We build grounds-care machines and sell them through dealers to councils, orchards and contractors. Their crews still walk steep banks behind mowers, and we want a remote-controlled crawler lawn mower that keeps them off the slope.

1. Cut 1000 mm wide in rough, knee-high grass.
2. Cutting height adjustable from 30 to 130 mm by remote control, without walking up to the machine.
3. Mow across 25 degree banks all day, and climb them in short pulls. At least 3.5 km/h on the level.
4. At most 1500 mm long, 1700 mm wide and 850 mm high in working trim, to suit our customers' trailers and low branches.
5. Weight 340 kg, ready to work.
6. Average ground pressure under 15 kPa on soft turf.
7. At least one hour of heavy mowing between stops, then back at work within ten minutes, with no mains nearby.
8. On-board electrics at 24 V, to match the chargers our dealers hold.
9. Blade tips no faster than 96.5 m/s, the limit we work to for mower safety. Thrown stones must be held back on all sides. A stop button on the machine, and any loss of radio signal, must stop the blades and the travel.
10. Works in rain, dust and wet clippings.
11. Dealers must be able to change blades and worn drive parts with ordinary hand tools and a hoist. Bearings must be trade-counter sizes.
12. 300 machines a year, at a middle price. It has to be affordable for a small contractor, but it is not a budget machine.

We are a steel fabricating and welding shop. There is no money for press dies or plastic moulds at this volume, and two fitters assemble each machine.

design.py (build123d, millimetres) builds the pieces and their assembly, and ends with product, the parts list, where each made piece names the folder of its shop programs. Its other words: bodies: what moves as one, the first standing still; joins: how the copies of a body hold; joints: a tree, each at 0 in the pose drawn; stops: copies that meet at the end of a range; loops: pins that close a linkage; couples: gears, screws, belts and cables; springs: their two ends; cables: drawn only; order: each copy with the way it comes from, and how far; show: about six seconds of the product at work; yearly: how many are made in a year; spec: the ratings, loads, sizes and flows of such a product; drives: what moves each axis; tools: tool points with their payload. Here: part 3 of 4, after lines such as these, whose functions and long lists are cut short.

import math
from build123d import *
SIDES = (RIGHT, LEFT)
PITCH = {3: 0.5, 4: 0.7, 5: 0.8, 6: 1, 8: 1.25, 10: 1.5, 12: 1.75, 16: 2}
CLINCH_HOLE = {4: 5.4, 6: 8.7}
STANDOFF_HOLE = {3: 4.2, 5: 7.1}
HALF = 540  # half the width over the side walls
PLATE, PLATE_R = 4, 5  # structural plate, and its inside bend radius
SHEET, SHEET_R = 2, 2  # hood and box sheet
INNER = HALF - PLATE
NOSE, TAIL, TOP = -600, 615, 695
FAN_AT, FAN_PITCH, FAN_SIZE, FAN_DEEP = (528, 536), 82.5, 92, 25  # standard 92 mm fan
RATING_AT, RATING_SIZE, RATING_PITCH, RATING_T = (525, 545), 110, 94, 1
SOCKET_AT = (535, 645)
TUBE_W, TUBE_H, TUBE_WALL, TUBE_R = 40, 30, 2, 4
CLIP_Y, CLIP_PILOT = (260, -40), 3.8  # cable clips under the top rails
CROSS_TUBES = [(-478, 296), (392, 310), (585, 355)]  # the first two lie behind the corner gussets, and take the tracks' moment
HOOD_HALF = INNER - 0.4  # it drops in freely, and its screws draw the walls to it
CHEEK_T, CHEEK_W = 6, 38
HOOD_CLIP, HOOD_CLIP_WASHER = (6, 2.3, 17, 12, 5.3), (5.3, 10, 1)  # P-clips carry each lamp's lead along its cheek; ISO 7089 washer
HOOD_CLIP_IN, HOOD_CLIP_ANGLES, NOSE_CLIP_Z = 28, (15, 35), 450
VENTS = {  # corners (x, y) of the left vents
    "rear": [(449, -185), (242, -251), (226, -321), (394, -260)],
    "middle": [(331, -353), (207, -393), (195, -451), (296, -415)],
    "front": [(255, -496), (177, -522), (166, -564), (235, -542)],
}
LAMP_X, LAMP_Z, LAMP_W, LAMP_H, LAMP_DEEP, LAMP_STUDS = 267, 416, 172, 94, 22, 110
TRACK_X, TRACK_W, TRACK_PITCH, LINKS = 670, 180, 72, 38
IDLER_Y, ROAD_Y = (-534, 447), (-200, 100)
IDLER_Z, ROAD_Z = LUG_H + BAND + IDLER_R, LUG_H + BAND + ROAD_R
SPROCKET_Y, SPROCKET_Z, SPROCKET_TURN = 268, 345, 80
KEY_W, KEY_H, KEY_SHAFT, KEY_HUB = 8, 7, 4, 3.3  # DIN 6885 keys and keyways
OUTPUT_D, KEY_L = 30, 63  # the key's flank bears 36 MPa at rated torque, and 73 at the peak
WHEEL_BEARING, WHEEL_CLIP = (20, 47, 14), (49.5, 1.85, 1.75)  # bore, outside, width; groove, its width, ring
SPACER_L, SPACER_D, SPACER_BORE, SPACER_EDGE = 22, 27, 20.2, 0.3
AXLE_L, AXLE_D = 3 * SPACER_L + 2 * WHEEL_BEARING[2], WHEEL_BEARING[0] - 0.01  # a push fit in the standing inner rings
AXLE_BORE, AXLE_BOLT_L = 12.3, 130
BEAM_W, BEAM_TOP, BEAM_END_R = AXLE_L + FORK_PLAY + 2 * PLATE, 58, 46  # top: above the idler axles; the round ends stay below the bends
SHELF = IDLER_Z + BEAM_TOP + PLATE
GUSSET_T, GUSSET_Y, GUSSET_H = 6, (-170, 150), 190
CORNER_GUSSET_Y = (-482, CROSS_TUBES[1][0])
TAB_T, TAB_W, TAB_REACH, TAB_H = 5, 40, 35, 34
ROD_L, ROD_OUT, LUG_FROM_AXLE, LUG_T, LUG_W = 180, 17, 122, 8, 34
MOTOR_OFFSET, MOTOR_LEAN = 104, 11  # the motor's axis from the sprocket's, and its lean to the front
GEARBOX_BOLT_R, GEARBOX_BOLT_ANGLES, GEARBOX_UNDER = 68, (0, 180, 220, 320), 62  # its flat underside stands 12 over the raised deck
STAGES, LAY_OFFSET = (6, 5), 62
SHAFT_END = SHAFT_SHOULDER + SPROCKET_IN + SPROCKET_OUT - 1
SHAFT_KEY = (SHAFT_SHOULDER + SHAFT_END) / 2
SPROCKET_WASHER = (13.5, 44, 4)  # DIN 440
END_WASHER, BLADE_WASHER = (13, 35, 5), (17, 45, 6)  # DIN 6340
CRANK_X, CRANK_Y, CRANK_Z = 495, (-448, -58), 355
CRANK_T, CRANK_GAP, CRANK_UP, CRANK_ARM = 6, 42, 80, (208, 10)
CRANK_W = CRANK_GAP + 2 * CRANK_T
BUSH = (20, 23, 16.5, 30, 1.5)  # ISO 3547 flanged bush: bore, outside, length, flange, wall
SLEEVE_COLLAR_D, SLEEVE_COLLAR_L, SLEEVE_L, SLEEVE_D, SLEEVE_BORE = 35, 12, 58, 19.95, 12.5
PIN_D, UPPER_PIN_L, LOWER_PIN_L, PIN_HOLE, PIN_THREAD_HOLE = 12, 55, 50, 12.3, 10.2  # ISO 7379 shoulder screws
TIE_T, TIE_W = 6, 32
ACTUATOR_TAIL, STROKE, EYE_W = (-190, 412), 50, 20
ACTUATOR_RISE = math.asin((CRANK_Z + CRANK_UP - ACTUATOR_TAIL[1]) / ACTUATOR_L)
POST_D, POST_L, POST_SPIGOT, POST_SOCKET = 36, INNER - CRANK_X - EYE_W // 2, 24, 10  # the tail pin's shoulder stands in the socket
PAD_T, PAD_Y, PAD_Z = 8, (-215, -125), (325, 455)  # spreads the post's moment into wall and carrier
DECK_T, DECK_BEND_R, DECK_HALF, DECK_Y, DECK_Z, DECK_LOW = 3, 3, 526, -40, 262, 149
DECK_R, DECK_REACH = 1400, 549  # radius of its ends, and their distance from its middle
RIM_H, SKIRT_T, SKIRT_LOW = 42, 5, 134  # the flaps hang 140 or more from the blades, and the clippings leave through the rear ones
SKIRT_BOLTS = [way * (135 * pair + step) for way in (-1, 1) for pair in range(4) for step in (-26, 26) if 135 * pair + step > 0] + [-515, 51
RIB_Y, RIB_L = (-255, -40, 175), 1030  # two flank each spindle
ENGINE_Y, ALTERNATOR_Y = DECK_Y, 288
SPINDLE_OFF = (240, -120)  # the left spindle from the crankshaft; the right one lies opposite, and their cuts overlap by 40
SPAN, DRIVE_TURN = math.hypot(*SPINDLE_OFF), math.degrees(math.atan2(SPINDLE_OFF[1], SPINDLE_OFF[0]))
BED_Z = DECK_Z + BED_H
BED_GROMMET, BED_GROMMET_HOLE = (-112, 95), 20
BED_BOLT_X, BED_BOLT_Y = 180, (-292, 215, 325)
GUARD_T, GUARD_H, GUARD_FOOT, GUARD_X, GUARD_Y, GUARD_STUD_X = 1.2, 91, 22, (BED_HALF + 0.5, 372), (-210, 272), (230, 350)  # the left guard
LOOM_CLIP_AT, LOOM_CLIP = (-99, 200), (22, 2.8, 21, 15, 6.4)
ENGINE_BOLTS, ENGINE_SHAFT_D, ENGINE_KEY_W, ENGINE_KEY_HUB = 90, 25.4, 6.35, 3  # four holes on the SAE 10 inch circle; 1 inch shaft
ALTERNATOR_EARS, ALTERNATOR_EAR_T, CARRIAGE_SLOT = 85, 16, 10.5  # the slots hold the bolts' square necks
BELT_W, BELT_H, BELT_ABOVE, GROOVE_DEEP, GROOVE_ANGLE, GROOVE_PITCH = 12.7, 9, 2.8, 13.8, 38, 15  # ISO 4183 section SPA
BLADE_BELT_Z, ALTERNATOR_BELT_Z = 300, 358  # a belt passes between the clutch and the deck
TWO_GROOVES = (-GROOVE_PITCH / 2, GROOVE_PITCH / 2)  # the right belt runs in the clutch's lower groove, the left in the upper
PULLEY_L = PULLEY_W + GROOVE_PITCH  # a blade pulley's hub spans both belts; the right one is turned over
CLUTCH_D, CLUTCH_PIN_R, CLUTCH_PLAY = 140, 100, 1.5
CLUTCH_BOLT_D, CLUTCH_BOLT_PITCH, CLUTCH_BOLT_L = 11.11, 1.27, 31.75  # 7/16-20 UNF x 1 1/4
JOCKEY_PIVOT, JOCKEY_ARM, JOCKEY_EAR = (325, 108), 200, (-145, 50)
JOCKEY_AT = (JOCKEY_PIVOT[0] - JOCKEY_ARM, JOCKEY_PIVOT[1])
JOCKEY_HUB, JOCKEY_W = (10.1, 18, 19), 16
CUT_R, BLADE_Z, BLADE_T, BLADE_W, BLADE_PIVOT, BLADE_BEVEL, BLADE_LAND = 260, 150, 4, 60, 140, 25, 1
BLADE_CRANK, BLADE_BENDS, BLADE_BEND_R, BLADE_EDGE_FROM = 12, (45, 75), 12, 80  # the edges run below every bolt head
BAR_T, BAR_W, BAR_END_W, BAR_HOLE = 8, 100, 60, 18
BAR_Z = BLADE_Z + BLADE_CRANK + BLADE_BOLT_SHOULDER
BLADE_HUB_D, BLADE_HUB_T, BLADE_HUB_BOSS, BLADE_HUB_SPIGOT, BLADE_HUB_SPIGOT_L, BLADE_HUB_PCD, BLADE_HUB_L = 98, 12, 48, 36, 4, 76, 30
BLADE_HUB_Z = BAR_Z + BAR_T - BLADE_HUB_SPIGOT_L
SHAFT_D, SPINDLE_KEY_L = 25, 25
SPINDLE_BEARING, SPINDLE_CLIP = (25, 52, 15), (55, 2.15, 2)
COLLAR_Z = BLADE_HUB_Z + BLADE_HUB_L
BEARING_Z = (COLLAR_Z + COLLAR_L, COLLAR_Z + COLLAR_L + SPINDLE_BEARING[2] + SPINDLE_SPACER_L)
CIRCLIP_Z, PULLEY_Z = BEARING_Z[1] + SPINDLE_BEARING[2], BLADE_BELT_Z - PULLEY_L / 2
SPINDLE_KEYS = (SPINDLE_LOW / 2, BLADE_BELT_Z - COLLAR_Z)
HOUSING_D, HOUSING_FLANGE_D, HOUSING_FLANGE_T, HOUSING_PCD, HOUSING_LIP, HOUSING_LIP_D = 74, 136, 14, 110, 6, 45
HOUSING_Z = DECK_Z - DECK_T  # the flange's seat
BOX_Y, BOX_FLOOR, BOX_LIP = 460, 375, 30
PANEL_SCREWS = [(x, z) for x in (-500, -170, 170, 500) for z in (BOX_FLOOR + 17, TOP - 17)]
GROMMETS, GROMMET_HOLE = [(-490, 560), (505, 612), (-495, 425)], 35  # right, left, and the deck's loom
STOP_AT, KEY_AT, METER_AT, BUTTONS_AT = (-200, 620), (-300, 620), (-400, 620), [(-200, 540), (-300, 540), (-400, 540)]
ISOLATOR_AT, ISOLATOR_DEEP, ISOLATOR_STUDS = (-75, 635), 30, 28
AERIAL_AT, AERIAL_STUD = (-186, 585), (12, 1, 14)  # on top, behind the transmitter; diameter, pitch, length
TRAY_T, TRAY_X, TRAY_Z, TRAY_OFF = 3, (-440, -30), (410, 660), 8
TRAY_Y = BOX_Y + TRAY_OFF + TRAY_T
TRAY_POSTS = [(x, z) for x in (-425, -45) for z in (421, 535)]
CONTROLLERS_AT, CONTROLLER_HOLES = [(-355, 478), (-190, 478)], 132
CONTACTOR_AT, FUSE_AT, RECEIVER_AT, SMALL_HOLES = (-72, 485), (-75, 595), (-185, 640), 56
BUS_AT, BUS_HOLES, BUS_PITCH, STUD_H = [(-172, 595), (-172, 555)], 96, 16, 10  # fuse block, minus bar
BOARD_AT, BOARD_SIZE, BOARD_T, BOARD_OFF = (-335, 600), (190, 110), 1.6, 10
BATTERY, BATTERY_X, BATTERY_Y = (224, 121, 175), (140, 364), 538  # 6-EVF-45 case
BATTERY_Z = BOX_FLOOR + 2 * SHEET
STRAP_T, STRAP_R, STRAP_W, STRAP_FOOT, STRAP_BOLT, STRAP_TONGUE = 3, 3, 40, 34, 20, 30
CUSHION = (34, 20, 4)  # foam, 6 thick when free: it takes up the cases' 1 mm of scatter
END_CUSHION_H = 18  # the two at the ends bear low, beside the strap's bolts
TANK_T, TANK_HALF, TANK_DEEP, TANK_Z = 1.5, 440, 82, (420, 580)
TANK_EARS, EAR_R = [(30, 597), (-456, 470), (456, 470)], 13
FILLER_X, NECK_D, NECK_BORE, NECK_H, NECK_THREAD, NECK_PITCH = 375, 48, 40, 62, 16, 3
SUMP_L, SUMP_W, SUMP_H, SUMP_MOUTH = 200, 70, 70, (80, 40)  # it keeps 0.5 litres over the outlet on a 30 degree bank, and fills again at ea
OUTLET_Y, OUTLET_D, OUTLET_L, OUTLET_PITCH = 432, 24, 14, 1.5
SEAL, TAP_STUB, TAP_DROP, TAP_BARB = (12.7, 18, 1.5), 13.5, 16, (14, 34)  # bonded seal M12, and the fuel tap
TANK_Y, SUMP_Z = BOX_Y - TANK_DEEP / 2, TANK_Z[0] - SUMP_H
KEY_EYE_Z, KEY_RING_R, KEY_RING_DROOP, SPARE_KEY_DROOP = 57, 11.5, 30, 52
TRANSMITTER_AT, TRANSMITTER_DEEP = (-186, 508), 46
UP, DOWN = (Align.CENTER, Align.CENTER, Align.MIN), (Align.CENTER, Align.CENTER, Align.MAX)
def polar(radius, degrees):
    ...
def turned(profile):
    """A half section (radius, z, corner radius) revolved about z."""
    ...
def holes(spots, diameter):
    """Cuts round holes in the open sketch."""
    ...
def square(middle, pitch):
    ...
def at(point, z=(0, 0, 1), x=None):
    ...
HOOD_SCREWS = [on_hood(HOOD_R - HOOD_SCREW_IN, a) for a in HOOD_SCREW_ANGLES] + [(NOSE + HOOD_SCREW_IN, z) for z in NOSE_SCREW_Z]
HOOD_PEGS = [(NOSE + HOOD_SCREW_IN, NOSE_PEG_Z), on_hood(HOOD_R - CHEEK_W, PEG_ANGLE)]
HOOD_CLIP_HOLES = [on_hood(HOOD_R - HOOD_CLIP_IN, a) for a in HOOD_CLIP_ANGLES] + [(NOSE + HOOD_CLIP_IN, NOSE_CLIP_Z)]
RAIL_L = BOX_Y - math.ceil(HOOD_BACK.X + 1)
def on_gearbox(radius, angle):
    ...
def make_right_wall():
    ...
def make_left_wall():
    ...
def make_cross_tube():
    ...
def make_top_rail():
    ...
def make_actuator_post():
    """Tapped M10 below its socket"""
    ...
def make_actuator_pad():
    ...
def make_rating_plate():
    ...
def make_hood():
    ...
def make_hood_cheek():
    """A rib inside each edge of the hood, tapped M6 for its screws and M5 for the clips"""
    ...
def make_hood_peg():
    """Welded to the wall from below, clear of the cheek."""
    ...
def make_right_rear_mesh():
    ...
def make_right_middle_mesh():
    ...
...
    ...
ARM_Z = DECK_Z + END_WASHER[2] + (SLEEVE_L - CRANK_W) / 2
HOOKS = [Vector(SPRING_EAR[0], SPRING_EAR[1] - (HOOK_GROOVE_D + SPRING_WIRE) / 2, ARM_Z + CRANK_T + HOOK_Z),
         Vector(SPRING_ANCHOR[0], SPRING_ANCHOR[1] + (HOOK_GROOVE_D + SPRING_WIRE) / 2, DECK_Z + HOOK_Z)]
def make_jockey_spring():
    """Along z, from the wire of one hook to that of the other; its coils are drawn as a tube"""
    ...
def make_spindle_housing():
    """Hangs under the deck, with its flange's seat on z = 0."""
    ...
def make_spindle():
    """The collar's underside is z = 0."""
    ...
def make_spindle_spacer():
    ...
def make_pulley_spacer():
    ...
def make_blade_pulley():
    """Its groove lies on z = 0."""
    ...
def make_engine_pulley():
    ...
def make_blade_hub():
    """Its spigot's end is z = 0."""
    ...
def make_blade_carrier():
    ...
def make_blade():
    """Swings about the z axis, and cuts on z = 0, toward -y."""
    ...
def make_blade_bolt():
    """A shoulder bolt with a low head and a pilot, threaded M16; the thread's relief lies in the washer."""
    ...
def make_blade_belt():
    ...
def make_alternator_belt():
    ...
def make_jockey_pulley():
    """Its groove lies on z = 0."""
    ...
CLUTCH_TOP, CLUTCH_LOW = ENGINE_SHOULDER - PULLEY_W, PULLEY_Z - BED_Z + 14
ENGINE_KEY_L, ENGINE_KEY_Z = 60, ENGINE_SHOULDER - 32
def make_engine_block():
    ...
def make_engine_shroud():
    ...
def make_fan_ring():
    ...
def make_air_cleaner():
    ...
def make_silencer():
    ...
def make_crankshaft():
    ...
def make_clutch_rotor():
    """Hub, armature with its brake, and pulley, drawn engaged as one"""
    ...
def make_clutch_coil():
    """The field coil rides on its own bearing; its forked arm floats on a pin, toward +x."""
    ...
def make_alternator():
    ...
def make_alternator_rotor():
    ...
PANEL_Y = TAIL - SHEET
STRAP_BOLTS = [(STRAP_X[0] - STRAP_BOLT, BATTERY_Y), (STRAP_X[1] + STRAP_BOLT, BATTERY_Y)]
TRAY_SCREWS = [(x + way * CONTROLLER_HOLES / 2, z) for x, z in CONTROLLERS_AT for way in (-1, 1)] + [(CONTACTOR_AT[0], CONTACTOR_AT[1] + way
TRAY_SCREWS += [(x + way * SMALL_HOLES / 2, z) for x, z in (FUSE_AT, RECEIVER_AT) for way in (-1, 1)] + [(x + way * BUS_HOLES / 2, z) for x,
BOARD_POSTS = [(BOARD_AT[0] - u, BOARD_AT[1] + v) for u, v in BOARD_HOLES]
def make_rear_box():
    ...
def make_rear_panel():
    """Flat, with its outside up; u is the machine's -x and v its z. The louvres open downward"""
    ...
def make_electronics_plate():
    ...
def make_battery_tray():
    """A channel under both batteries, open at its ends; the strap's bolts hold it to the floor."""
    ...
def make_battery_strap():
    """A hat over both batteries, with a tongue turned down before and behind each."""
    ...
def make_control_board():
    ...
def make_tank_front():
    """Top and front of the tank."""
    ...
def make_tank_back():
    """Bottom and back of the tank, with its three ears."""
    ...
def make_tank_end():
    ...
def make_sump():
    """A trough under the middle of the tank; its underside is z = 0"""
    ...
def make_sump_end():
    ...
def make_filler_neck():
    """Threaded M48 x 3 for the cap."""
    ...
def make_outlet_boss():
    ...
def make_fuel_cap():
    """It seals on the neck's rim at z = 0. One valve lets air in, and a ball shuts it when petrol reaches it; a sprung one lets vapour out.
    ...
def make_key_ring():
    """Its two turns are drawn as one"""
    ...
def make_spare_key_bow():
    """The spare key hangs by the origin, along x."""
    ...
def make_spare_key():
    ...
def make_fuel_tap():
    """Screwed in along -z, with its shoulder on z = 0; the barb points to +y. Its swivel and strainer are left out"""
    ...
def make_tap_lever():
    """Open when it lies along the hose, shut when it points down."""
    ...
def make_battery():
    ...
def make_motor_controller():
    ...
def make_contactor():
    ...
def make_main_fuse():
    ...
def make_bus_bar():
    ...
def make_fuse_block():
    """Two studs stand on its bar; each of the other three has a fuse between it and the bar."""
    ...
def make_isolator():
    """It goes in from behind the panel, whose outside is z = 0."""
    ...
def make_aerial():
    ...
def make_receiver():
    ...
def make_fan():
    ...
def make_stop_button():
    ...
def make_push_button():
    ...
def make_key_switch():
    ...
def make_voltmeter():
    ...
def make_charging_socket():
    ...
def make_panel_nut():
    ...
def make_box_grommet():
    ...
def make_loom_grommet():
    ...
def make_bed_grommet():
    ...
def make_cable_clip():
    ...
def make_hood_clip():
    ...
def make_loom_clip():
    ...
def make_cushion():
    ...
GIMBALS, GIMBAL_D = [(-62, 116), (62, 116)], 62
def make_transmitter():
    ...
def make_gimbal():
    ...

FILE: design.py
def make_transmitter_knob():
    return turned([(0, 0), (7, 0), (6, 13, 1), (0, 13)])


def make_display():
    with BuildPart() as display:
        Box(74, 42, 1, align=UP)
    return display.part


def make_key_pad():
    with BuildPart() as pad:
        with BuildSketch():
            RectangleRounded(18, 46, 6)
        extrude(amount=1.5)
        with GridLocations(0, 14, 1, 3):
            Cylinder(5, 3.5, align=UP)
    return pad.part


def make_power_pad():
    with BuildPart() as pad:
        with BuildSketch():
            RectangleRounded(38, 46, 8)
        extrude(amount=1.5)
        Cylinder(8, 4, align=UP)
    return pad.part


# ---------------------------------------------------------------- standard parts

FLANGE_BOLT = {6: (10, 6.6, 14.2), 8: (13, 8.1, 18), 10: (15, 9.2, 22.3), CLUTCH_BOLT_D: (15.9, 10, 23.6), 12: (16, 11.5, 26.6)}  # DIN 6921: flats, height, flange
FLANGE_NUT = {6: (10, 6, 14.2), 8: (13, 8, 17.9), 10: (15, 10, 21.8), 12: (18, 12, 26)}  # DIN 6923
LOCK_NUT = {4: (7, 3.2, 5), 8: (13, 6.8, 9.2), 16: (24, 14.8, 19.6)}  # with a nylon insert: flats, height of the hexagon, height in all
BUTTON_HEAD = {5: (9.5, 2.75, 3), 6: (10.5, 3.3, 4), 8: (14, 4.4, 5)}  # ISO 7380: head, height, key
PAN_HEAD = {3: (5.6, 2.4), 4: (8, 3.1), 4.8: (9.1, 4)}  # ISO 7045


def hexagon(flats, high, bore=0):
    with BuildPart() as part:
        with BuildSketch():
            RegularPolygon(flats / 2, 6, major_radius=False)
            if bore:
                holes([(0, 0)], bore)
        extrude(amount=high)
    return part.part


def shank(d, length):
    return [(0, -length), (d / 2 - 0.6, -length), (d / 2, 0.6 - length), (d / 2, 0)]


def make_flange_bolt(d, length):
    flats, high, flange = FLANGE_BOLT[d]
    with BuildPart() as bolt:
        add(turned(shank(d, length) + [(flange / 2, 0), (flange / 2, 0.15 * d), (flats / 2 - 0.5, 0.35 * d), (0, 0.35 * d)]))
        add(hexagon(flats, high))
    return bolt.part


def make_flange_nut(d):
    flats, high, flange = FLANGE_NUT[d]
    with BuildPart() as nut:
        add(turned([(d / 2, 0), (flange / 2, 0), (flange / 2, 0.15 * d), (flats / 2 - 0.5, 0.3 * d), (d / 2, 0.3 * d)]))
        add(hexagon(flats, high, d))
    return nut.part


def make_carriage_bolt():
    """ISO 8678, M10 x 35."""
    with BuildPart() as bolt:
        add(turned(shank(10, 35) + [(11, 0), (11, 1), (6, 4.9, 12), (0, 4.9)]))
        Box(10, 10, 3.6, align=DOWN)
    return bolt.part


def make_clinch_stud():
    """M6 x 12, flush with the sheet's far face."""
    return turned([(0, 0), (3, 0), (3, 11.4), (2.4, 12), (0, 12)])


def make_button_screw(d, length):
    head, high, key = BUTTON_HEAD[d]
    with BuildPart() as screw:
        add(turned(shank(d, length) + [(head / 2, 0), (head / 2, 0.2 * high), (0.4 * head, 0.65 * high), (0.2 * head + 0.4, high), (0, high)]))
        add(hexagon(key, high).moved(Pos(0, 0, 0.4 * high)), mode=Mode.SUBTRACT)
    return screw.part


def make_pan_screw(d, length):
    head, high = PAN_HEAD[d]
    with BuildPart() as screw:
        add(turned(shank(d, length) + [(head / 2, 0), (head / 2, 0.45 * high), (0.3 * head, high), (0, high)]))
        with Locations((0, 0, high)), PolarLocations(0, 2, angular_range=180):
            Box(0.5 * head, 0.2 * d, 0.5 * high, align=DOWN, mode=Mode.SUBTRACT)
    return screw.part


def make_shoulder_screw(length):
    """ISO 7379, 12 mm with an M10 thread; the shoulder's end is z = 0."""
    with BuildPart() as screw:
        add(turned([(0, -16), (4.2, -16), (5, -15.2), (5, -3), (4, -3), (4, 0), (PIN_D / 2 - 0.3, 0), (PIN_D / 2, 0.3), (PIN_D / 2, length), (9, length), (9, length + 7.3), (8.3, length + 8), (0, length + 8)]))
        add(hexagon(6, 5).moved(Pos(0, 0, length + 3)), mode=Mode.SUBTRACT)
    return screw.part


def make_ring(bore, outside, high):
    with BuildPart() as ring:
        Cylinder(outside / 2, high, align=UP)
        Hole(bore / 2)
    return ring.part


def make_lock_nut(d):
    flats, high, overall = LOCK_NUT[d]
    with BuildPart() as nut:
        add(hexagon(flats, high, d))
        add(turned([(d / 2, high), (0.47 * flats, high), (0.4 * flats, overall), (d / 2, overall)]))
    return nut.part


def make_pin_nut():
    """DIN 928, M10."""
    with BuildPart() as nut:
        Box(17, 17, 8, align=UP)
        Hole(5)
    return nut.part


def make_clinch_nut(d, body, high):
    return turned([(d / 2, -0.9), (CLINCH_HOLE[d] / 2, -0.9), (CLINCH_HOLE[d] / 2, 0), (body / 2, 0), (body / 2, high), (d / 2, high)])


def raceway(bearing, play=0):
    """Where a bearing's rings meet, rising; the balls are drawn as a band on the inner ring"""
    land, wide = bearing[0] / 2 + 4.3 + play, bearing[2]
    return [(land, wide / 4 - play), (land + 3, wide / 4 - play), (land + 3, 3 * wide / 4 + play), (land, 3 * wide / 4 + play)]


def make_inner_ring(bearing):
    (bore, _, wide), race = bearing, raceway(bearing)
    return turned([(bore / 2, 0), (race[0][0], 0), *race, (race[0][0], wide), (bore / 2, wide)])


def make_outer_ring(bearing):
    (_, outside, wide), race = bearing, raceway(bearing, 0.05)
    inner, shield = race[0][0], outside / 2 - 4
    return turned([(inner, 0.3), (shield, 0.3), (shield, 0), (outside / 2, 0), (outside / 2, wide), (shield, wide), (shield, wide - 0.3), (inner, wide - 0.3), *race[::-1]])


def make_circlip(clip):
    groove, _, thick = clip
    with BuildPart() as ring:
        with BuildSketch():
            Circle(groove / 2)
            holes([(0, -0.8)], groove - 7.4)
            with Locations(*[(side * 6.5, 3.4 - groove / 2 + 1) for side in SIDES]):
                Circle(2.8)
                Circle(1.25, mode=Mode.SUBTRACT)
            Rectangle(7.4, groove, align=(Align.CENTER, Align.MAX), mode=Mode.SUBTRACT)
        extrude(amount=thick)
    return ring.part


def make_key(wide, high, length):
    """Along z, with its underside on x = 0."""
    with BuildPart() as key:
        with BuildSketch(Plane.YZ):
            SlotOverall(length, wide, rotation=90)
        extrude(amount=high)
    return key.part


def make_flanged_bush():
    bore, outside, length, flange, wall = BUSH
    return turned([(bore / 2, wall - length), (outside / 2 - 0.2, wall - length), (outside / 2, wall - length + 0.6), (outside / 2, 0), (flange / 2, 0), (flange / 2, wall), (bore / 2, wall)])


def make_tension_rod():
    return turned(shank(12, ROD_L) + [(0, 0)])


def make_rivet():
    grip = PLATE + RATING_T
    return turned([(0, -grip - 2.4), (2.2, -grip - 1.8), (3.5, -grip), (2, -grip), (2, 0), (3.5, 0), (2.2, 1.8), (0, 2.4)])


# ---------------------------------------------------------------- places: right side first, and front before rear

X, Y, Z = (1, 0, 0), (0, 1, 0), (0, 0, 1)
FRONT, BELOW = (0, -1, 0), (0, 0, -1)
HERE = Location()


def out(side):
    return side, 0, 0


def raised(places, *heights):
    return [place * Pos(0, 0, z) for place in places for z in heights]


WHEEL_SPOTS = [(side, y, IDLER_Z) for side in SIDES for y in IDLER_Y] + [(side, y, ROAD_Z) for side in SIDES for y in ROAD_Y]
WHEELS = [at((side * TRACK_X, y, z), out(side)) for side, y, z in WHEEL_SPOTS]
WHEEL_BEARINGS = raised(WHEELS, -SPACER_L / 2 - WHEEL_BEARING[2], SPACER_L / 2)
TENSIONERS = [at((side * TRACK_X + face * BEAM_W / 2, y, z), out(face), (0, -math.copysign(1, y), 0)) for side, y, z in WHEEL_SPOTS[:4] for face in SIDES]
AXLE_ENDS = [BEAM_W / 2 + TAB_T] * 4 + [BEAM_W / 2] * 4
GEARBOXES = [at((side * INNER, SPROCKET_Y, SPROCKET_Z), out(side), (0, *polar(side, MOTOR_LEAN))) for side in SIDES]
MOTORS = [place * Pos(0, MOTOR_OFFSET) for place in GEARBOXES]
OUTPUTS = [at((side * INNER, SPROCKET_Y, SPROCKET_Z), out(side), (0, *polar(1, SPROCKET_TURN))) for side in SIDES]
CRANKS = [(side, y) for side in SIDES for y in CRANK_Y]

PIN_END = CRANK_X + CRANK_GAP / 2
UPPER_PINS = [at((side * PIN_END, y, CRANK_Z + CRANK_UP), out(-side)) for side, y in CRANKS]
LOWER_PINS = [at((side * PIN_END, y + CRANK_ARM[0], CRANK_Z + CRANK_ARM[1]), out(-side)) for side, y in CRANKS]
ROD_WAY = (0, -math.cos(ACTUATOR_RISE), math.sin(ACTUATOR_RISE))
ACTUATORS = [at((side * CRANK_X, *ACTUATOR_TAIL), out(-1), ROD_WAY) for side in SIDES]
RIMS = [at((0, DECK_Y + way * (DECK_REACH - DECK_R), DECK_Z), Z, (0, way, 0)) for way in (-1, 1)]
RIM_BOLTS = [rim * Rot(0, 0, math.degrees(s / DECK_R)) * at((DECK_R, 0, -RIM_H / 2), X) for rim in RIMS for s in SKIRT_BOLTS]
BED_BOLTS = [Pos(side * BED_BOLT_X, y, DECK_Z) for side in SIDES for y in BED_BOLT_Y]
ENGINE, ALTERNATOR = Pos(0, ENGINE_Y, BED_Z), Pos(0, ALTERNATOR_Y, BED_Z)
GUARDS = [Pos(0, ENGINE_Y, DECK_Z) * Rot(0, 0, turn) for turn in (180, 0)]
BELT_DRIVES = [Pos(0, ENGINE_Y) * Rot(0, 0, DRIVE_TURN + turn) for turn in (180, 0)]
SPINDLES = [Pos(side * SPINDLE_OFF[0], ENGINE_Y + side * SPINDLE_OFF[1]) for side in SIDES]
BELT_Z = [BLADE_BELT_Z + z for z in TWO_GROOVES]
JOCKEY_PIVOTS = [drive * Pos(*JOCKEY_PIVOT) for drive in BELT_DRIVES]
JOCKEY_AXES = [drive * Pos(*JOCKEY_AT) for drive in BELT_DRIVES]
JOCKEYS = [place * Pos(0, 0, z) for place, z in zip(JOCKEY_AXES, BELT_Z)]
JOCKEY_HUBS = raised(JOCKEY_PIVOTS, ARM_Z + CRANK_W / 2)
SLEEVE_TOP = DECK_Z + END_WASHER[2] + SLEEVE_L + SLEEVE_COLLAR_L
EARS = [ALTERNATOR * Pos(side * ALTERNATOR_EARS, 0) for side in SIDES]
BLADES = [spindle * Rot(0, 0, turn) * Pos(BLADE_PIVOT, 0, BLADE_Z) for spindle in SPINDLES for turn in (0, 180)]
LAMPS = [at((side * LAMP_X, NOSE, LAMP_Z), FRONT) for side in SIDES]
TRANSMITTER = at((*TRANSMITTER_AT, TOP), FRONT)
CLIPS = [at((side * (INNER - TUBE_W / 2), y, TOP - TUBE_H), BELOW, out(-side)) for side in SIDES for y in CLIP_Y]
HOOD_CLIPS = [at((side * (HOOD_HALF - CHEEK_T), *spot), out(-side), (0, *polar(1, 90 + a))) for side in SIDES for spot, a in zip(HOOD_CLIP_HOLES, (*HOOD_CLIP_ANGLES, 90))]
LOOM_CLIPS = [at((*LOOM_CLIP_AT, BED_Z), Z, out(-1))]
STUDS = [guard * Pos(*spot) for guard in GUARDS for spot in GUARD_STUDS]
CAP = Pos(FILLER_X, TANK_Y, TANK_Z[1] + NECK_H)
KEY_RING = CAP * Pos(0, 0, KEY_EYE_Z) * Rot(KEY_RING_DROOP, 0, 0) * Pos(0, -2 - KEY_RING_R)
SPARE_KEY = Pos((KEY_RING * Pos(*polar(KEY_RING_R, 225))).position) * Rot(0, 0, 180) * Rot(0, SPARE_KEY_DROOP, 0)
OUTLET = at((0, OUTLET_Y, SUMP_Z - OUTLET_L), BELOW, Y)
TAP = OUTLET * Pos(0, 0, SEAL[2])
PUMP_INLET = ENGINE * at((160, 66, 85), Y)
BATTERY_TOP = BATTERY_Z + BATTERY[2]
CUSHION_Z = BATTERY_TOP - CUSHION[1] / 2 - 3
SOCKET = at((HALF, *SOCKET_AT), X)
FLIP = Rot(180, 0, 0)


def on_tray(spot, y=TRAY_Y):
    return at((spot[0], y, spot[1]), Y, (-1, 0, 0))


PANEL_UNITS = [on_tray(spot, TAIL) for spot in (STOP_AT, KEY_AT, METER_AT, *BUTTONS_AT)]
ISOLATOR, AERIAL = on_tray(ISOLATOR_AT, TAIL), Pos(*AERIAL_AT, TOP)

PLACES = {
    "Right wall": [Pos(-HALF, 0, 0)],
    "Left wall": [Pos(INNER, 0, 0)],
    "Cross tube": [at((-INNER, y, z), X, Z) for y, z in CROSS_TUBES],
    "Top rail": [at((side * (INNER - TUBE_W / 2), BOX_Y - RAIL_L, TOP - TUBE_H / 2), Y, out(-1)) for side in SIDES],
    "Rear box": [HERE],
    "Actuator post": [at((side * INNER, *ACTUATOR_TAIL), out(-side)) for side in SIDES],
    "Actuator pad": [Pos(side * (INNER - PAD_T / 2), 0, 0) for side in SIDES],
    "Hood peg": [at((side * INNER, *spot), out(-side)) for side in SIDES for spot in HOOD_PEGS],
    "Right carrier": [HERE],
    "Left carrier": [HERE],
    "Track beam": [Pos(side * TRACK_X, 0, IDLER_Z) for side in SIDES],
    "Gusset": [at((side * (HALF + PLATE), y, SHELF), (0, -side, 0), out(side)) for side in SIDES for y in GUSSET_Y],
    "Corner gusset": [at((side * (HALF + PLATE), y, SHELF), (0, -side, 0), out(side)) for side in SIDES for y in CORNER_GUSSET_Y],
    "Tension lug": [place * Pos(LUG_FROM_AXLE, 0) for place in TENSIONERS],
    "Tension tab": TENSIONERS,
    "Tension rod": [place * at((TAB_REACH, 0, ROD_OUT), out(-1)) for place in TENSIONERS],
    "Tension nut": [place * at((LUG_FROM_AXLE + way * LUG_T / 2, 0, ROD_OUT), out(way)) for place in TENSIONERS for way in (-1, 1)],
    "Idler": WHEELS[:4],
    "Road wheel": WHEELS[4:],
    "Axle": WHEELS,
    "Wheel spacer": raised(WHEELS, -AXLE_L / 2, -SPACER_L / 2, AXLE_L / 2 - SPACER_L),
    "Wheel bearing inner ring": WHEEL_BEARINGS,
    "Wheel bearing outer ring": WHEEL_BEARINGS,
    "Wheel circlip": raised(WHEELS, SPACER_L / 2 + WHEEL_BEARING[2] + 0.05),
    "Axle bolt": [place * Pos(0, 0, end) for place, end in zip(WHEELS, AXLE_ENDS)],
    "Axle nut": [place * FLIP * Pos(0, 0, end) for place, end in zip(WHEELS, AXLE_ENDS)],
    "Track": [at((side * TRACK_X, 0, 0), X) for side in SIDES],
    "Gearbox": GEARBOXES,
    "Lay shaft": [place * Pos(0, LAY_OFFSET) for place in GEARBOXES],
    "Output shaft": OUTPUTS,
    "Motor stator": MOTORS,
    "Motor rotor": MOTORS,
    "Motor shield": MOTORS,
    "Motor brake": MOTORS,
    "Brake cover": MOTORS,
    "Gearbox bolt": [at((side * (HALF + PLATE), *on_gearbox(GEARBOX_BOLT_R, a)), out(side)) for side in SIDES for a in GEARBOX_BOLT_ANGLES],
    "Sprocket": raised(OUTPUTS, TRACK_X - INNER),
    "Key": [place * Pos(OUTPUT_D / 2 - KEY_SHAFT, 0, SHAFT_KEY) for place in OUTPUTS],
    "Sprocket washer": raised(OUTPUTS, SHAFT_END + 1),
    "End washer": [place for spindle in SPINDLES for place in (spindle * Pos(0, 0, BLADE_HUB_Z) * FLIP, spindle * Pos(0, 0, PULLEY_Z + PULLEY_L))]
    + [ENGINE * Pos(0, 0, CLUTCH_LOW) * FLIP] + raised(JOCKEY_PIVOTS, DECK_Z),
    "Inner crank plate": [at((side * (CRANK_X - (CRANK_GAP + CRANK_T) / 2), y, CRANK_Z), X) for side, y in CRANKS],
    "Outer crank plate": [at((side * (CRANK_X + (CRANK_GAP + CRANK_T) / 2), y, CRANK_Z), X) for side, y in CRANKS],
    "Crank hub": [at((side * CRANK_X, y, CRANK_Z), X) for side, y in CRANKS] + JOCKEY_HUBS,
    "Crank bush": [at((side * CRANK_X + way * CRANK_W / 2, y, CRANK_Z), out(way)) for side, y in CRANKS for way in (-1, 1)] + [hub * turn * Pos(0, 0, CRANK_W / 2) for hub in JOCKEY_HUBS for turn in (FLIP, HERE)],
    "Pivot sleeve": [at((side * INNER, y, CRANK_Z), out(-side)) for side, y in CRANKS] + [place * FLIP for place in raised(JOCKEY_PIVOTS, SLEEVE_TOP)],
    "Pivot bolt": [at((side * (HALF + PLATE), y, CRANK_Z), out(side)) for side, y in CRANKS] + raised(JOCKEY_PIVOTS, SLEEVE_TOP),
    "Pivot nut": [at((side * (INNER - SLEEVE_COLLAR_L - SLEEVE_L), y, CRANK_Z), out(-side)) for side, y in CRANKS] + [place * FLIP for place in raised(JOCKEY_PIVOTS, HOUSING_Z)],
    "Upper pin": UPPER_PINS,
    "Lower pin": LOWER_PINS,
    "Pin nut": [place * FLIP for place in raised(UPPER_PINS + LOWER_PINS, -CRANK_T)] + raised(JOCKEY_AXES, ARM_Z + CRANK_T),
    "Tie bar": [at((side * (PIN_END - UPPER_PIN_L + 0.5 + TIE_T / 2), sum(CRANK_Y) / 2, CRANK_Z + CRANK_UP), X) for side in SIDES],
    "Actuator case": ACTUATORS,
    "Actuator cap": ACTUATORS,
    "Actuator rod": ACTUATORS,
    "Rod spacer": [at((side * CRANK_X + way * (EYE_W / 2 + 0.5), CRANK_Y[0], CRANK_Z + CRANK_UP), out(way)) for side in SIDES for way in (-1, 1)],
    "Tail pin": [at((side * (INNER - POST_L + POST_SOCKET), *ACTUATOR_TAIL), out(-side)) for side in SIDES],
    "Deck": [Pos(0, DECK_Y, DECK_Z)],
    "Deck rim": RIMS,
    "Skid": [Pos(side * (DECK_HALF - DECK_T / 2), DECK_Y, DECK_LOW) for side in SIDES],
    "Skirt": RIMS,
    "Skirt strip": RIMS,
    "Skirt screw": raised(RIM_BOLTS, 2 * DECK_T + SKIRT_T),
    "Skirt nut": [place * FLIP for place in RIM_BOLTS],
    "Deck rib": [at((-RIB_L / 2, y, DECK_Z - DECK_T - TUBE_H / 2), X) for y in RIB_Y],
    "Hanger": [Pos(side * CRANK_X, y + CRANK_ARM[0], DECK_Z) for side, y in CRANKS],
    "Deck stop": [Pos(side * CRANK_X, CROSS_TUBES[1][0], DECK_Z) for side in SIDES],
    "Engine bed": [Pos(0, 0, DECK_Z)],
    "Bed bolt": raised(BED_BOLTS, PLATE),
    "Bed nut": [place * FLIP for place in raised(BED_BOLTS, -DECK_T)] + raised(EARS, ALTERNATOR_EAR_T),
    "Bed grommet": [Pos(*BED_GROMMET, BED_Z)],
    "Bed clinch nut": [place * FLIP for place in raised(LOOM_CLIPS, -PLATE)],
    "Loom clip": LOOM_CLIPS,
    "Loom screw": raised(LOOM_CLIPS, 2),
    "Belt guard": GUARDS,
    "Guard stud": raised(STUDS, -DECK_T),
    "Guard nut": raised(STUDS, GUARD_T),
    "Stop pin": [drive * Pos(*JOCKEY_STOP_AT, HOUSING_Z) for drive in BELT_DRIVES] + [ENGINE * Pos(0, CLUTCH_PIN_R) * FLIP],
    "Jockey arm": raised(JOCKEY_PIVOTS, ARM_Z),
    "Jockey pulley": JOCKEYS,
    "Jockey bearing": raised(JOCKEYS, -JOCKEY_HUB[2] / 2),
    "Jockey spacer": [JOCKEYS[0] * Pos(0, 0, JOCKEY_HUB[2] / 2), JOCKEYS[1] * Pos(0, 0, -JOCKEY_HUB[2] / 2 - GROOVE_PITCH)],
    "Jockey bolt": raised(JOCKEY_AXES, BELT_Z[1] + JOCKEY_HUB[2] / 2),
    "Spring post": [drive * Pos(*spot, z) for spot, z in ((SPRING_EAR, ARM_Z + CRANK_T), (SPRING_ANCHOR, DECK_Z)) for drive in BELT_DRIVES],
    "Jockey spring": [drive * at(HOOKS[0], tuple(HOOKS[1] - HOOKS[0])) for drive in BELT_DRIVES],
    "Engine block": [ENGINE],
    "Engine shroud": [ENGINE],
    "Fan ring": [ENGINE],
    "Air cleaner": [ENGINE],
    "Silencer": [ENGINE],
    "Crankshaft": [ENGINE],
    "Engine bolt": [ENGINE * Pos(x, y, -PLATE) * FLIP for x, y in square((0, 0), 2 * ENGINE_BOLTS)],
    "Engine key": [ENGINE * Pos(ENGINE_SHAFT_D / 2 - 3.6, 0, ENGINE_KEY_Z)],
    "Engine pulley": [Pos(0, ENGINE_Y, ALTERNATOR_BELT_Z)],
    "Clutch rotor": [ENGINE],
    "Clutch coil": [ENGINE * Rot(0, 0, 90)],
    "Alternator": [ALTERNATOR],
    "Alternator rotor": [ALTERNATOR],
    "Alternator bolt": [place * FLIP for place in raised(EARS, -PLATE)],
    "Alternator belt": [Pos(0, ENGINE_Y, ALTERNATOR_BELT_Z) * Rot(0, 0, 90)],
    "Blade belt": [drive * Pos(0, 0, z) for drive, z in zip(BELT_DRIVES, BELT_Z)],
    "Spindle housing": raised(SPINDLES, HOUSING_Z),
    "Housing bolt": [spindle * Pos(*polar(HOUSING_PCD / 2, 45 + 90 * k), DECK_Z) for spindle in SPINDLES for k in range(4)],
    "Spindle": raised(SPINDLES, COLLAR_Z),
    "Spindle key": [spindle * Pos(SHAFT_D / 2 - KEY_SHAFT, 0, COLLAR_Z + z) for spindle in SPINDLES for z in SPINDLE_KEYS],
    "Spindle bearing inner ring": raised(SPINDLES, *BEARING_Z),
    "Spindle bearing outer ring": raised(SPINDLES, *BEARING_Z),
    "Spindle spacer": raised(SPINDLES, BEARING_Z[0] + SPINDLE_BEARING[2]),
    "Spindle circlip": raised(SPINDLES, CIRCLIP_Z + 0.1),
    "Pulley spacer": raised(SPINDLES, CIRCLIP_Z),
    "Blade pulley": [spindle * Pos(0, 0, z) * turn for spindle, z, turn in zip(SPINDLES, BELT_Z, (FLIP, HERE))],
    "Blade hub": raised(SPINDLES, BLADE_HUB_Z),
    "Blade carrier": raised(SPINDLES, BAR_Z),
    "Carrier bolt": [spindle * Pos(*polar(BLADE_HUB_PCD / 2, 45 + 90 * k), BAR_Z) * FLIP for spindle in SPINDLES for k in range(4)],
    "Blade": BLADES,
    "Blade bolt": raised(BLADES, BLADE_CRANK),
    "Blade washer": raised(BLADES, BAR_Z + BAR_T - BLADE_Z),
    "Blade nut": raised(BLADES, BAR_Z + BAR_T + BLADE_WASHER[2] - BLADE_Z),
    "Tank front": [HERE],
    "Tank back": [HERE],
    "Tank end": [Pos(side * (TANK_HALF - TANK_T / 2), TANK_Y, TANK_Z[0]) for side in SIDES],
    "Filler neck": [Pos(FILLER_X, TANK_Y, TANK_Z[1])],
    "Fuel cap": [CAP],
    "Key ring": [KEY_RING],
    "Spare key bow": [SPARE_KEY],
    "Spare key": [SPARE_KEY],
    "Sump": [Pos(0, TANK_Y, SUMP_Z)],
    "Sump end": [Pos(side * (SUMP_L - TANK_T) / 2, TANK_Y, SUMP_Z) for side in SIDES],
    "Outlet boss": [at((0, OUTLET_Y, SUMP_Z), BELOW)],
    "Tap seal": [OUTLET],
    "Fuel tap": [TAP],
    "Tap lever": [TAP],
    "Hose clip": [TAP * at((0, TAP_BARB[0] + 3, TAP_DROP), Y), PUMP_INLET * Pos(0, 0, 3)],
    "Tank bolt": [at((x, BOX_Y - TANK_T, z), FRONT) for x, z in TANK_EARS],
    "Tank nut": [on_tray(spot, BOX_Y + SHEET) for spot in TANK_EARS],
    "Box grommet": [at((x, BOX_Y, z), FRONT) for x, z in GROMMETS[:2]],
    "Loom grommet": [at((x, BOX_Y, z), FRONT) for x, z in GROMMETS[2:]],
    "Clinch nut M6": [at((x, PANEL_Y - SHEET, z), FRONT) for x, z in PANEL_SCREWS] + [Pos(x, y, BATTERY_Z + STRAP_T) for x, y in STRAP_BOLTS],
    "Rear panel": [on_tray((0, 0), PANEL_Y)],
    "Panel screw": [on_tray(spot, TAIL) for spot in PANEL_SCREWS],
    "Stop button": PANEL_UNITS[:1],
    "Key switch": PANEL_UNITS[1:2],
    "Voltmeter": PANEL_UNITS[2:3],
    "Push button": PANEL_UNITS[3:],
    "Charging socket": [SOCKET],
    "Panel nut": [place * FLIP for place in raised(PANEL_UNITS, -SHEET) + raised([SOCKET], -PLATE)] + [ISOLATOR],
    "Isolator": [ISOLATOR],
    "Aerial": [AERIAL],
    "Aerial nut": [AERIAL * Pos(0, 0, -SHEET) * FLIP],
    "Rating plate": [at((HALF, *RATING_AT), X)],
    "Rivet": [at((HALF + RATING_T, *spot), X) for spot in square(RATING_AT, RATING_PITCH)],
    "Fan": [at((-INNER, *FAN_AT), X)],
    "Fan screw": [at((-HALF, *spot), out(-1)) for spot in square(FAN_AT, FAN_PITCH)],
    "Fan nut": [at((FAN_DEEP - INNER, *spot), X) for spot in square(FAN_AT, FAN_PITCH)],
    "Plate standoff": [on_tray(spot, BOX_Y) for spot in TRAY_POSTS],
    "Electronics plate": [Pos(0, TRAY_Y, 0)],
    "Plate screw": [on_tray(spot) for spot in TRAY_POSTS],
    "Clinch nut M4": [on_tray(spot, TRAY_Y - TRAY_T) * FLIP for spot in TRAY_SCREWS],
    "Unit screw": [on_tray(spot, TRAY_Y + 3) for spot in TRAY_SCREWS],
    "Motor controller": [on_tray(spot) for spot in CONTROLLERS_AT],
    "Contactor": [on_tray(CONTACTOR_AT) * Rot(0, 0, 90)],
    "Main fuse": [on_tray(FUSE_AT)],
    "Fuse block": [on_tray(BUS_AT[0])],
    "Bus bar": [on_tray(BUS_AT[1])],
    "Receiver": [on_tray(RECEIVER_AT)],
    "Board standoff": [on_tray(spot, TRAY_Y - TRAY_T) for spot in BOARD_POSTS],
    "Control board": [on_tray(BOARD_AT, TRAY_Y - TRAY_T + BOARD_OFF)],
    "Board screw": [on_tray(spot, TRAY_Y - TRAY_T + BOARD_OFF + BOARD_T) for spot in BOARD_POSTS],
    "Battery tray": [Pos(0, BATTERY_Y, BOX_FLOOR + SHEET)],
    "Battery": [Pos(x, BATTERY_Y, BATTERY_Z) for x in BATTERY_X],
    "Battery strap": [Pos(0, BATTERY_Y, BATTERY_Z)],
    "Cushion": [Pos(x, BATTERY_Y, BATTERY_TOP) for x in BATTERY_X]
    + [at((x + side * BATTERY[0] / 2, BATTERY_Y, BATTERY_Z + END_CUSHION_H), out(side)) for side, x in zip(SIDES, BATTERY_X)]
    + [at((x, BATTERY_Y + way * BATTERY[1] / 2, CUSHION_Z), (0, way, 0)) for x in BATTERY_X for way in (-1, 1)],
    "Strap bolt": [at((x, y, BOX_FLOOR), BELOW) for x, y in STRAP_BOLTS],
    "Cable clip": CLIPS,
    "Clip screw": raised(CLIPS, 2),
    "Hood": [HERE],
    "Hood cheek": [Pos(-HOOD_HALF, 0, 0), Pos(HOOD_HALF - CHEEK_T, 0, 0)],
    **{f"{hand} {name} mesh": [HERE] for hand in ("Right", "Left") for name in VENTS},
    "Hood screw": [at((side * HALF, *spot), out(side)) for side in SIDES for spot in HOOD_SCREWS],
    "Hood clip": HOOD_CLIPS,
    "Hood clip washer": raised(HOOD_CLIPS, 2),
    "Hood clip screw": raised(HOOD_CLIPS, 2 + HOOD_CLIP_WASHER[2]),
    "Lamp housing": LAMPS,
    "Lamp ring": LAMPS,
    "Lamp lens": LAMPS,
    "Lamp nut": [place * Pos(way * LAMP_STUDS / 2, 0, -SHEET) * FLIP for place in LAMPS for way in (-1, 1)],
    "Transmitter": [TRANSMITTER],
    "Gimbal": [TRANSMITTER * Pos(*spot) for spot in GIMBALS],
    "Transmitter knob": [TRANSMITTER * Pos(side * 15, 160, 5) for side in SIDES],
    "Display": [TRANSMITTER * Pos(0, 38)],
    "Key pad": [TRANSMITTER * Pos(side * 51, 38) for side in SIDES],
    "Power pad": [TRANSMITTER * Pos(0, 126, 5)],
}
PLACES["End bolt"] = raised(PLACES["Sprocket washer"], SPROCKET_WASHER[2]) + raised(PLACES["End washer"][:4], END_WASHER[2])
PLACES["Clutch bolt"] = raised(PLACES["End washer"][4:5], END_WASHER[2])


def placed(name, piece):
    return [place * piece for place in PLACES[name]]


if __name__ == "__main__":
    assembly = Compound(children=[
        *placed("Right wall", make_right_wall()),  # Right wall
        *placed("Left wall", make_left_wall()),  # Left wall
        *placed("Cross tube", make_cross_tube()),  # Cross tube
        *placed("Top rail", make_top_rail()),  # Top rail
        *placed("Rear box", make_rear_box()),  # Rear box
        *placed("Actuator post", make_actuator_post()),  # Actuator post
        *placed("Actuator pad", make_actuator_pad()),  # Actuator pad
        *placed("Hood peg", make_hood_peg()),  # Hood peg
        *placed("Right carrier", make_right_carrier()),  # Right carrier
        *placed("Left carrier", make_left_carrier()),  # Left carrier
        *placed("Track beam", make_track_beam()),  # Track beam
        *placed("Gusset", make_gusset()),  # Gusset
        *placed("Corner gusset", make_corner_gusset()),  # Corner gusset
        *placed("Tension lug", make_tension_lug()),  # Tension lug
        *placed("Tension tab", make_tension_tab()),  # Tension tab
        *placed("Tension rod", make_tension_rod()),  # Tension rod
        *placed("Tension nut", hexagon(18, 10.8, 12)),  # Tension nut
        *placed("Idler", make_idler()),  # Idler
        *placed("Road wheel", make_road_wheel()),  # Road wheel
        *placed("Axle", make_axle()),  # Axle
        *placed("Wheel spacer", make_wheel_spacer()),  # Wheel spacer
        *placed("Wheel bearing inner ring", make_inner_ring(WHEEL_BEARING)),  # Wheel bearing inner ring
        *placed("Wheel bearing outer ring", make_outer_ring(WHEEL_BEARING)),  # Wheel bearing outer ring
        *placed("Wheel circlip", make_circlip(WHEEL_CLIP)),  # Wheel circlip
        *placed("Axle bolt", make_flange_bolt(12, AXLE_BOLT_L)),  # Axle bolt
        *placed("Axle nut", make_flange_nut(12)),  # Axle nut
        *placed("Track", make_track()),  # Track
        *placed("Gearbox", make_gearbox()),  # Gearbox
        *placed("Lay shaft", make_lay_shaft()),  # Lay shaft
        *placed("Output shaft", make_output_shaft()),  # Output shaft
        *placed("Motor stator", make_motor_stator()),  # Motor stator
        *placed("Motor rotor", make_motor_rotor()),  # Motor rotor
        *placed("Motor shield", make_motor_shield()),  # Motor shield
        *placed("Motor brake", make_motor_brake()),  # Motor brake
        *placed("Brake cover", make_brake_cover()),  # Brake cover
        *placed("Gearbox bolt", make_flange_bolt(10, 30)),  # Gearbox bolt
        *placed("Sprocket", make_sprocket()),  # Sprocket
        *placed("Key", make_key(KEY_W, KEY_H, KEY_L)),  # Key
        *placed("Sprocket washer", make_ring(*SPROCKET_WASHER)),  # Sprocket washer
        *placed("End washer", make_ring(*END_WASHER)),  # End washer
        *placed("Inner crank plate", make_inner_crank_plate()),  # Inner crank plate
        *placed("Outer crank plate", make_outer_crank_plate()),  # Outer crank plate
        *placed("Crank hub", make_crank_hub()),  # Crank hub
        *placed("Crank bush", make_flanged_bush()),  # Crank bush
        *placed("Pivot sleeve", make_pivot_sleeve()),  # Pivot sleeve
        *placed("Pivot bolt", make_flange_bolt(12, 100)),  # Pivot bolt
        *placed("Pivot nut", make_flange_nut(12)),  # Pivot nut
        *placed("Upper pin", make_shoulder_screw(UPPER_PIN_L)),  # Upper pin
        *placed("Lower pin", make_shoulder_screw(LOWER_PIN_L)),  # Lower pin
        *placed("Pin nut", make_pin_nut()),  # Pin nut
        *placed("Tie bar", make_tie_bar()),  # Tie bar
        *placed("Actuator case", make_actuator_case()),  # Actuator case
        *placed("Actuator cap", make_actuator_cap()),  # Actuator cap
        *placed("Actuator rod", make_actuator_rod()),  # Actuator rod
        *placed("Rod spacer", make_ring(12.5, 18, 10)),  # Rod spacer
        *placed("Tail pin", make_shoulder_screw(EYE_W + POST_SOCKET)),  # Tail pin
        *placed("Deck", make_deck()),  # Deck
        *placed("Deck rim", make_deck_rim()),  # Deck rim
        *placed("Skid", make_skid()),  # Skid
        *placed("Skirt", make_skirt()),  # Skirt
        *placed("Skirt strip", make_skirt_strip()),  # Skirt strip
        *placed("Skirt screw", make_button_screw(8, 25)),  # Skirt screw
        *placed("Skirt nut", make_lock_nut(8)),  # Skirt nut
        *placed("Deck rib", make_deck_rib()),  # Deck rib
        *placed("Hanger", make_hanger()),  # Hanger
        *placed("Deck stop", make_deck_stop()),  # Deck stop
        *placed("Engine bed", make_engine_bed()),  # Engine bed
        *placed("Bed bolt", make_flange_bolt(10, 25)),  # Bed bolt
        *placed("Bed nut", make_flange_nut(10)),  # Bed nut
        *placed("Bed grommet", make_bed_grommet()),  # Bed grommet
        *placed("Bed clinch nut", make_clinch_nut(6, 11, 4)),  # Bed clinch nut
        *placed("Loom clip", make_loom_clip()),  # Loom clip
        *placed("Loom screw", make_button_screw(6, 12)),  # Loom screw
        *placed("Belt guard", make_belt_guard()),  # Belt guard
        *placed("Guard stud", make_clinch_stud()),  # Guard stud
        *placed("Guard nut", make_flange_nut(6)),  # Guard nut
        *placed("Stop pin", make_stop_pin()),  # Stop pin
        *placed("Jockey arm", make_jockey_arm()),  # Jockey arm
        *placed("Jockey pulley", make_jockey_pulley()),  # Jockey pulley
        *placed("Jockey bearing", make_ring(*JOCKEY_HUB)),  # Jockey bearing

        *placed("Jockey spacer", make_ring(10.5, JOCKEY_HUB[1], GROOVE_PITCH)),  # Jockey spacer
        *placed("Jockey bolt", make_flange_bolt(10, 45)),  # Jockey bolt
        *placed("Spring post", make_spring_post()),  # Spring post
        *placed("Jockey spring", make_jockey_spring()),  # Jockey spring
        *placed("Engine block", make_engine_block()),  # Engine block
        *placed("Engine shroud", make_engine_shroud()),  # Engine shroud
        *placed("Fan ring", make_fan_ring()),  # Fan ring
        *placed("Air cleaner", make_air_cleaner()),  # Air cleaner
        *placed("Silencer", make_silencer()),  # Silencer
        *placed("Crankshaft", make_crankshaft()),  # Crankshaft
        *placed("Engine bolt", make_flange_bolt(10, 30)),  # Engine bolt
        *placed("Engine key", make_key(ENGINE_KEY_W, ENGINE_KEY_W, ENGINE_KEY_L)),  # Engine key
        *placed("Engine pulley", make_engine_pulley()),  # Engine pulley
        *placed("Clutch rotor", make_clutch_rotor()),  # Clutch rotor
        *placed("Clutch coil", make_clutch_coil()),  # Clutch coil
        *placed("Clutch bolt", make_flange_bolt(CLUTCH_BOLT_D, CLUTCH_BOLT_L)),  # Clutch bolt
        *placed("Alternator", make_alternator()),  # Alternator
        *placed("Alternator rotor", make_alternator_rotor()),  # Alternator rotor
        *placed("Alternator bolt", make_carriage_bolt()),  # Alternator bolt
        *placed("Alternator belt", make_alternator_belt()),  # Alternator belt
        *placed("Blade belt", make_blade_belt()),  # Blade belt
        *placed("Spindle housing", make_spindle_housing()),  # Spindle housing
        *placed("Housing bolt", make_flange_bolt(10, 20)),  # Housing bolt
        *placed("Spindle", make_spindle()),  # Spindle
        *placed("Spindle key", make_key(KEY_W, KEY_H, SPINDLE_KEY_L)),  # Spindle key
        *placed("Spindle bearing inner ring", make_inner_ring(SPINDLE_BEARING)),  # Spindle bearing inner ring
        *placed("Spindle bearing outer ring", make_outer_ring(SPINDLE_BEARING)),  # Spindle bearing outer ring
        *placed("Spindle spacer", make_spindle_spacer()),  # Spindle spacer
        *placed("Spindle circlip", make_circlip(SPINDLE_CLIP)),  # Spindle circlip
        *placed("Pulley spacer", make_pulley_spacer()),  # Pulley spacer
        *placed("Blade pulley", make_blade_pulley()),  # Blade pulley
        *placed("Blade hub", make_blade_hub()),  # Blade hub
        *placed("Blade carrier", make_blade_carrier()),  # Blade carrier
        *placed("Carrier bolt", make_flange_bolt(10, 20)),  # Carrier bolt
        *placed("Blade", make_blade()),  # Blade
        *placed("Blade bolt", make_blade_bolt()),  # Blade bolt
        *placed("Blade washer", make_ring(*BLADE_WASHER)),  # Blade washer
        *placed("Blade nut", make_lock_nut(16)),  # Blade nut
        *placed("Tank front", make_tank_front()),  # Tank front
        *placed("Tank back", make_tank_back()),  # Tank back
        *placed("Tank end", make_tank_end()),  # Tank end
        *placed("Filler neck", make_filler_neck()),  # Filler neck
        *placed("Fuel cap", make_fuel_cap()),  # Fuel cap
        *placed("Key ring", make_key_ring()),  # Key ring
        *placed("Spare key bow", make_spare_key_bow()),  # Spare key bow
        *placed("Spare key", make_spare_key()),  # Spare key
        *placed("Sump", make_sump()),  # Sump
        *placed("Sump end", make_sump_end()),  # Sump end
        *placed("Outlet boss", make_outlet_boss()),  # Outlet boss
        *placed("Tap seal", make_ring(*SEAL)),  # Tap seal
        *placed("Fuel tap", make_fuel_tap()),  # Fuel tap
        *placed("Tap lever", make_tap_lever()),  # Tap lever
        *placed("Hose clip", make_ring(11, 12.6, 8)),  # Hose clip
        *placed("Tank bolt", make_flange_bolt(8, 16)),  # Tank bolt
        *placed("Tank nut", make_flange_nut(8)),  # Tank nut
        *placed("Box grommet", make_box_grommet()),  # Box grommet
        *placed("Loom grommet", make_loom_grommet()),  # Loom grommet
        *placed("Clinch nut M6", make_clinch_nut(6, 11, 4)),  # Clinch nut M6
        *placed("Rear panel", make_rear_panel()),  # Rear panel
        *placed("Panel screw", make_button_screw(6, 12)),  # Panel screw
        *placed("Stop button", make_stop_button()),  # Stop button
        *placed("Key switch", make_key_switch()),  # Key switch
        *placed("Voltmeter", make_voltmeter()),  # Voltmeter
        *placed("Push button", make_push_button()),  # Push button
        *placed("Charging socket", make_charging_socket()),  # Charging socket
        *placed("Panel nut", make_panel_nut()),  # Panel nut
        *placed("Isolator", make_isolator()),  # Isolator
        *placed("Aerial", make_aerial()),  # Aerial
        *placed("Aerial nut", hexagon(15, 2.5, AERIAL_STUD[0])),  # Aerial nut
        *placed("Rating plate", make_rating_plate()),  # Rating plate
        *placed("Rivet", make_rivet()),  # Rivet
        *placed("Fan", make_fan()),  # Fan
        *placed("Fan screw", make_pan_screw(4, 35)),  # Fan screw
        *placed("Fan nut", make_lock_nut(4)),  # Fan nut
        *placed("Plate standoff", make_ring(5, STANDOFF_HOLE[5], TRAY_OFF)),  # Plate standoff
        *placed("Electronics plate", make_electronics_plate()),  # Electronics plate
        *placed("Plate screw", make_button_screw(5, 10)),  # Plate screw
        *placed("Clinch nut M4", make_clinch_nut(4, 7.9, 2)),  # Clinch nut M4
        *placed("Unit screw", make_pan_screw(4, 10)),  # Unit screw
        *placed("Motor controller", make_motor_controller()),  # Motor controller
        *placed("Contactor", make_contactor()),  # Contactor
        *placed("Main fuse", make_main_fuse()),  # Main fuse
        *placed("Fuse block", make_fuse_block()),  # Fuse block
        *placed("Bus bar", make_bus_bar()),  # Bus bar
        *placed("Receiver", make_receiver()),  # Receiver
        *placed("Board standoff", make_ring(3, STANDOFF_HOLE[3], BOARD_OFF)),  # Board standoff
        *placed("Control board", make_control_board()),  # Control board
        *placed("Board screw", make_pan_screw(3, 6)),  # Board screw
        *placed("Battery tray", make_battery_tray()),  # Battery tray
        *placed("Battery", make_battery()),  # Battery
        *placed("Battery strap", make_battery_strap()),  # Battery strap
        *placed("Cushion", make_cushion()),  # Cushion
        *placed("Strap bolt", make_flange_bolt(6, 12)),  # Strap bolt
        *placed("Cable clip", make_cable_clip()),  # Cable clip
        *placed("Clip screw", make_pan_screw(4.8, 9.5)),  # Clip screw
        *placed("Hood", make_hood()),  # Hood
        *placed("Hood cheek", make_hood_cheek()),  # Hood cheek
        *placed("Right rear mesh", make_right_rear_mesh()),  # Right rear mesh
        *placed("Right middle mesh", make_right_middle_mesh()),  # Right middle mesh
        *placed("Right front mesh", make_right_front_mesh()),  # Right front mesh
        *placed("Left rear mesh", make_left_rear_mesh()),  # Left rear mesh
        *placed("Left middle mesh", make_left_middle_mesh()),  # Left middle mesh
        *placed("Left front mesh", make_left_front_mesh()),  # Left front mesh
        *placed("Hood screw", make_button_screw(6, 12)),  # Hood screw
        *placed("Hood clip", make_hood_clip()),  # Hood clip
        *placed("Hood clip washer", make_ring(*HOOD_CLIP_WASHER)),  # Hood clip washer
        *placed("Hood clip screw", make_button_screw(5, 8)),  # Hood clip screw
        *placed("Lamp housing", make_lamp_housing()),  # Lamp housing
        *placed("Lamp ring", make_lamp_ring()),  # Lamp ring
        *placed("Lamp lens", make_lamp_lens()),  # Lamp lens
        *placed("Lamp nut", make_flange_nut(6)),  # Lamp nut
        *placed("Transmitter", make_transmitter()),  # Transmitter
        *placed("Gimbal", make_gimbal()),  # Gimbal
        *placed("Transmitter knob", make_transmitter_knob()),  # Transmitter knob
        *placed("Display", make_display()),  # Display
        *placed("Key pad", make_key_pad()),  # Key pad
        *placed("Power pad", make_power_pad()),  # Power pad
        *placed("End bolt", make_flange_bolt(12, 30)),  # End bolt
    ])


# ---------------------------------------------------------------- product

def every(*names):
    return [f"{name}-{k + 1}" for name in names for k in range(len(PLACES[name]))]


def share(name, k, each=1):
    """The k-th lot of that many copies."""
    return [f"{name}-{k * each + j + 1}" for j in range(each)]


def point(place):
    return list(place.position)


def way(place, sign=1):
    return list(Plane(place).z_dir * sign)


def fit(name, numbers=None, sign=1, travel=120):
    """Steps that put copies in along their own axes, one by one."""
    return [{"put": [f"{name}-{k}"], "from": way(PLACES[name][k - 1], sign), "travel": travel} for k in numbers or range(1, len(PLACES[name]) + 1)]


def lot(k, each):
    return range(k * each + 1, (k + 1) * each + 1)


def put(copies, direction=None, travel=300):
    step = {"put": [copies] if isinstance(copies, str) else copies}
    return step | {"from": list(direction), "travel": travel} if direction else step


PATCH = ", with thread-locking patch DIN 267-28"  # on each screw that has no locking nut


def thread(d, start, end, male=False, pitch=None):
    return {"male": male, "d": d, "pitch": pitch or PITCH[d], "from": list(start), "to": list(end)}


def made(name, material="mild steel S235", finish=None, **more):
    return {name: {"folder": name.lower().replace(" ", "_"), "material": material, "finish": finish or GREY, **more}}


def bought(name, unit, finish, grams, material="steel", **more):
    return {name: {"bought": unit, "finish": finish, "material": material, "grams": grams, **more}}


def standard(name, code, finish="zinc steel"):
    return {name: {"bought": code, "finish": finish}}


def flange_bolt(name, d, length, finish="zinc steel", lock=PATCH):
    grams = round(0.0062 * d * d * (0.85 * length + 3.2 * d), 1)
    return bought(name, f"hex flange bolt M{d} x {length}, class 8.8, zinc plated, DIN 6921{lock}", finish, grams, "steel, class 8.8", threads=[thread(d, (0, 0, min(0, 2 * d + 6 - length) if length > 50 else 0), (0, 0, -length), True)])


def flange_nut(name, d):
    return bought(name, f"serrated flange nut M{d}, class 8, zinc plated, DIN 6923", "zinc steel", round(0.013 * d**3, 1), "steel, class 8", threads=[thread(d, (0, 0, 0), (0, 0, d))])


def shoulder_screw(name, length):
    return bought(name, f"shoulder screw 12 x {length}, M10, ISO 7379, 12.9{PATCH}", "bright steel", round(22 + 0.9 * length), "alloy steel 12.9", threads=[thread(10, (0, 0, -3), (0, 0, -16), True)])


def parallel_key(name, length):
    return bought(name, f"round-ended key {KEY_W} x {KEY_H} x {length} to DIN 6885, C45", "bright steel", round(0.44 * length - 0.8, 1), "steel C45")


def button_screw(name, d, length):
    return bought(name, f"button head screw M{d} x {length}, ISO 7380, zinc plated{PATCH}", "zinc steel", round(0.0062 * d * d * (0.85 * length + d), 1), "steel, class 10.9", threads=[thread(d, (0, 0, 0), (0, 0, -length), True)])


def panel_part(name, unit, finish, grams):
    return bought(name, unit, finish, grams, "pa6", threads=[thread(22, (0, 0, 0), (0, 0, -16), True, 1.5)])


GREY, BLACK = "#5f6671 paint", "black paint"
GEAR_MOTOR = "brushless gear motor 24 V 1000 W 3000 rpm with helical gearbox 30:1, Hall sensors and spring brake 8 N m"
ACTUATOR = "electric linear actuator 24 V, 3000 N, 4 mm/s, stroke 50, self-locking, with end switches and position potentiometer"
PETROL_ENGINE = "vertical-shaft petrol engine 608 cc, 16 kW at 3600 rpm, shaft 25.4 mm, with fuel pump, spark arrester, 24 V electric start, and governor sealed at no more than 3700 rpm without load"
CLUTCH = "electromagnetic blade clutch with brake 24 V 50 W, 110 N m, braking 10 N m, pulley 132 x 2 SPA"
GENERATOR = "alternator 28 V 80 A with regulator, pulley 71 SPA"
JOCKEY = "V-groove idler pulley 80 SPA, pressed steel, on a sealed ball bearing, bore 10"
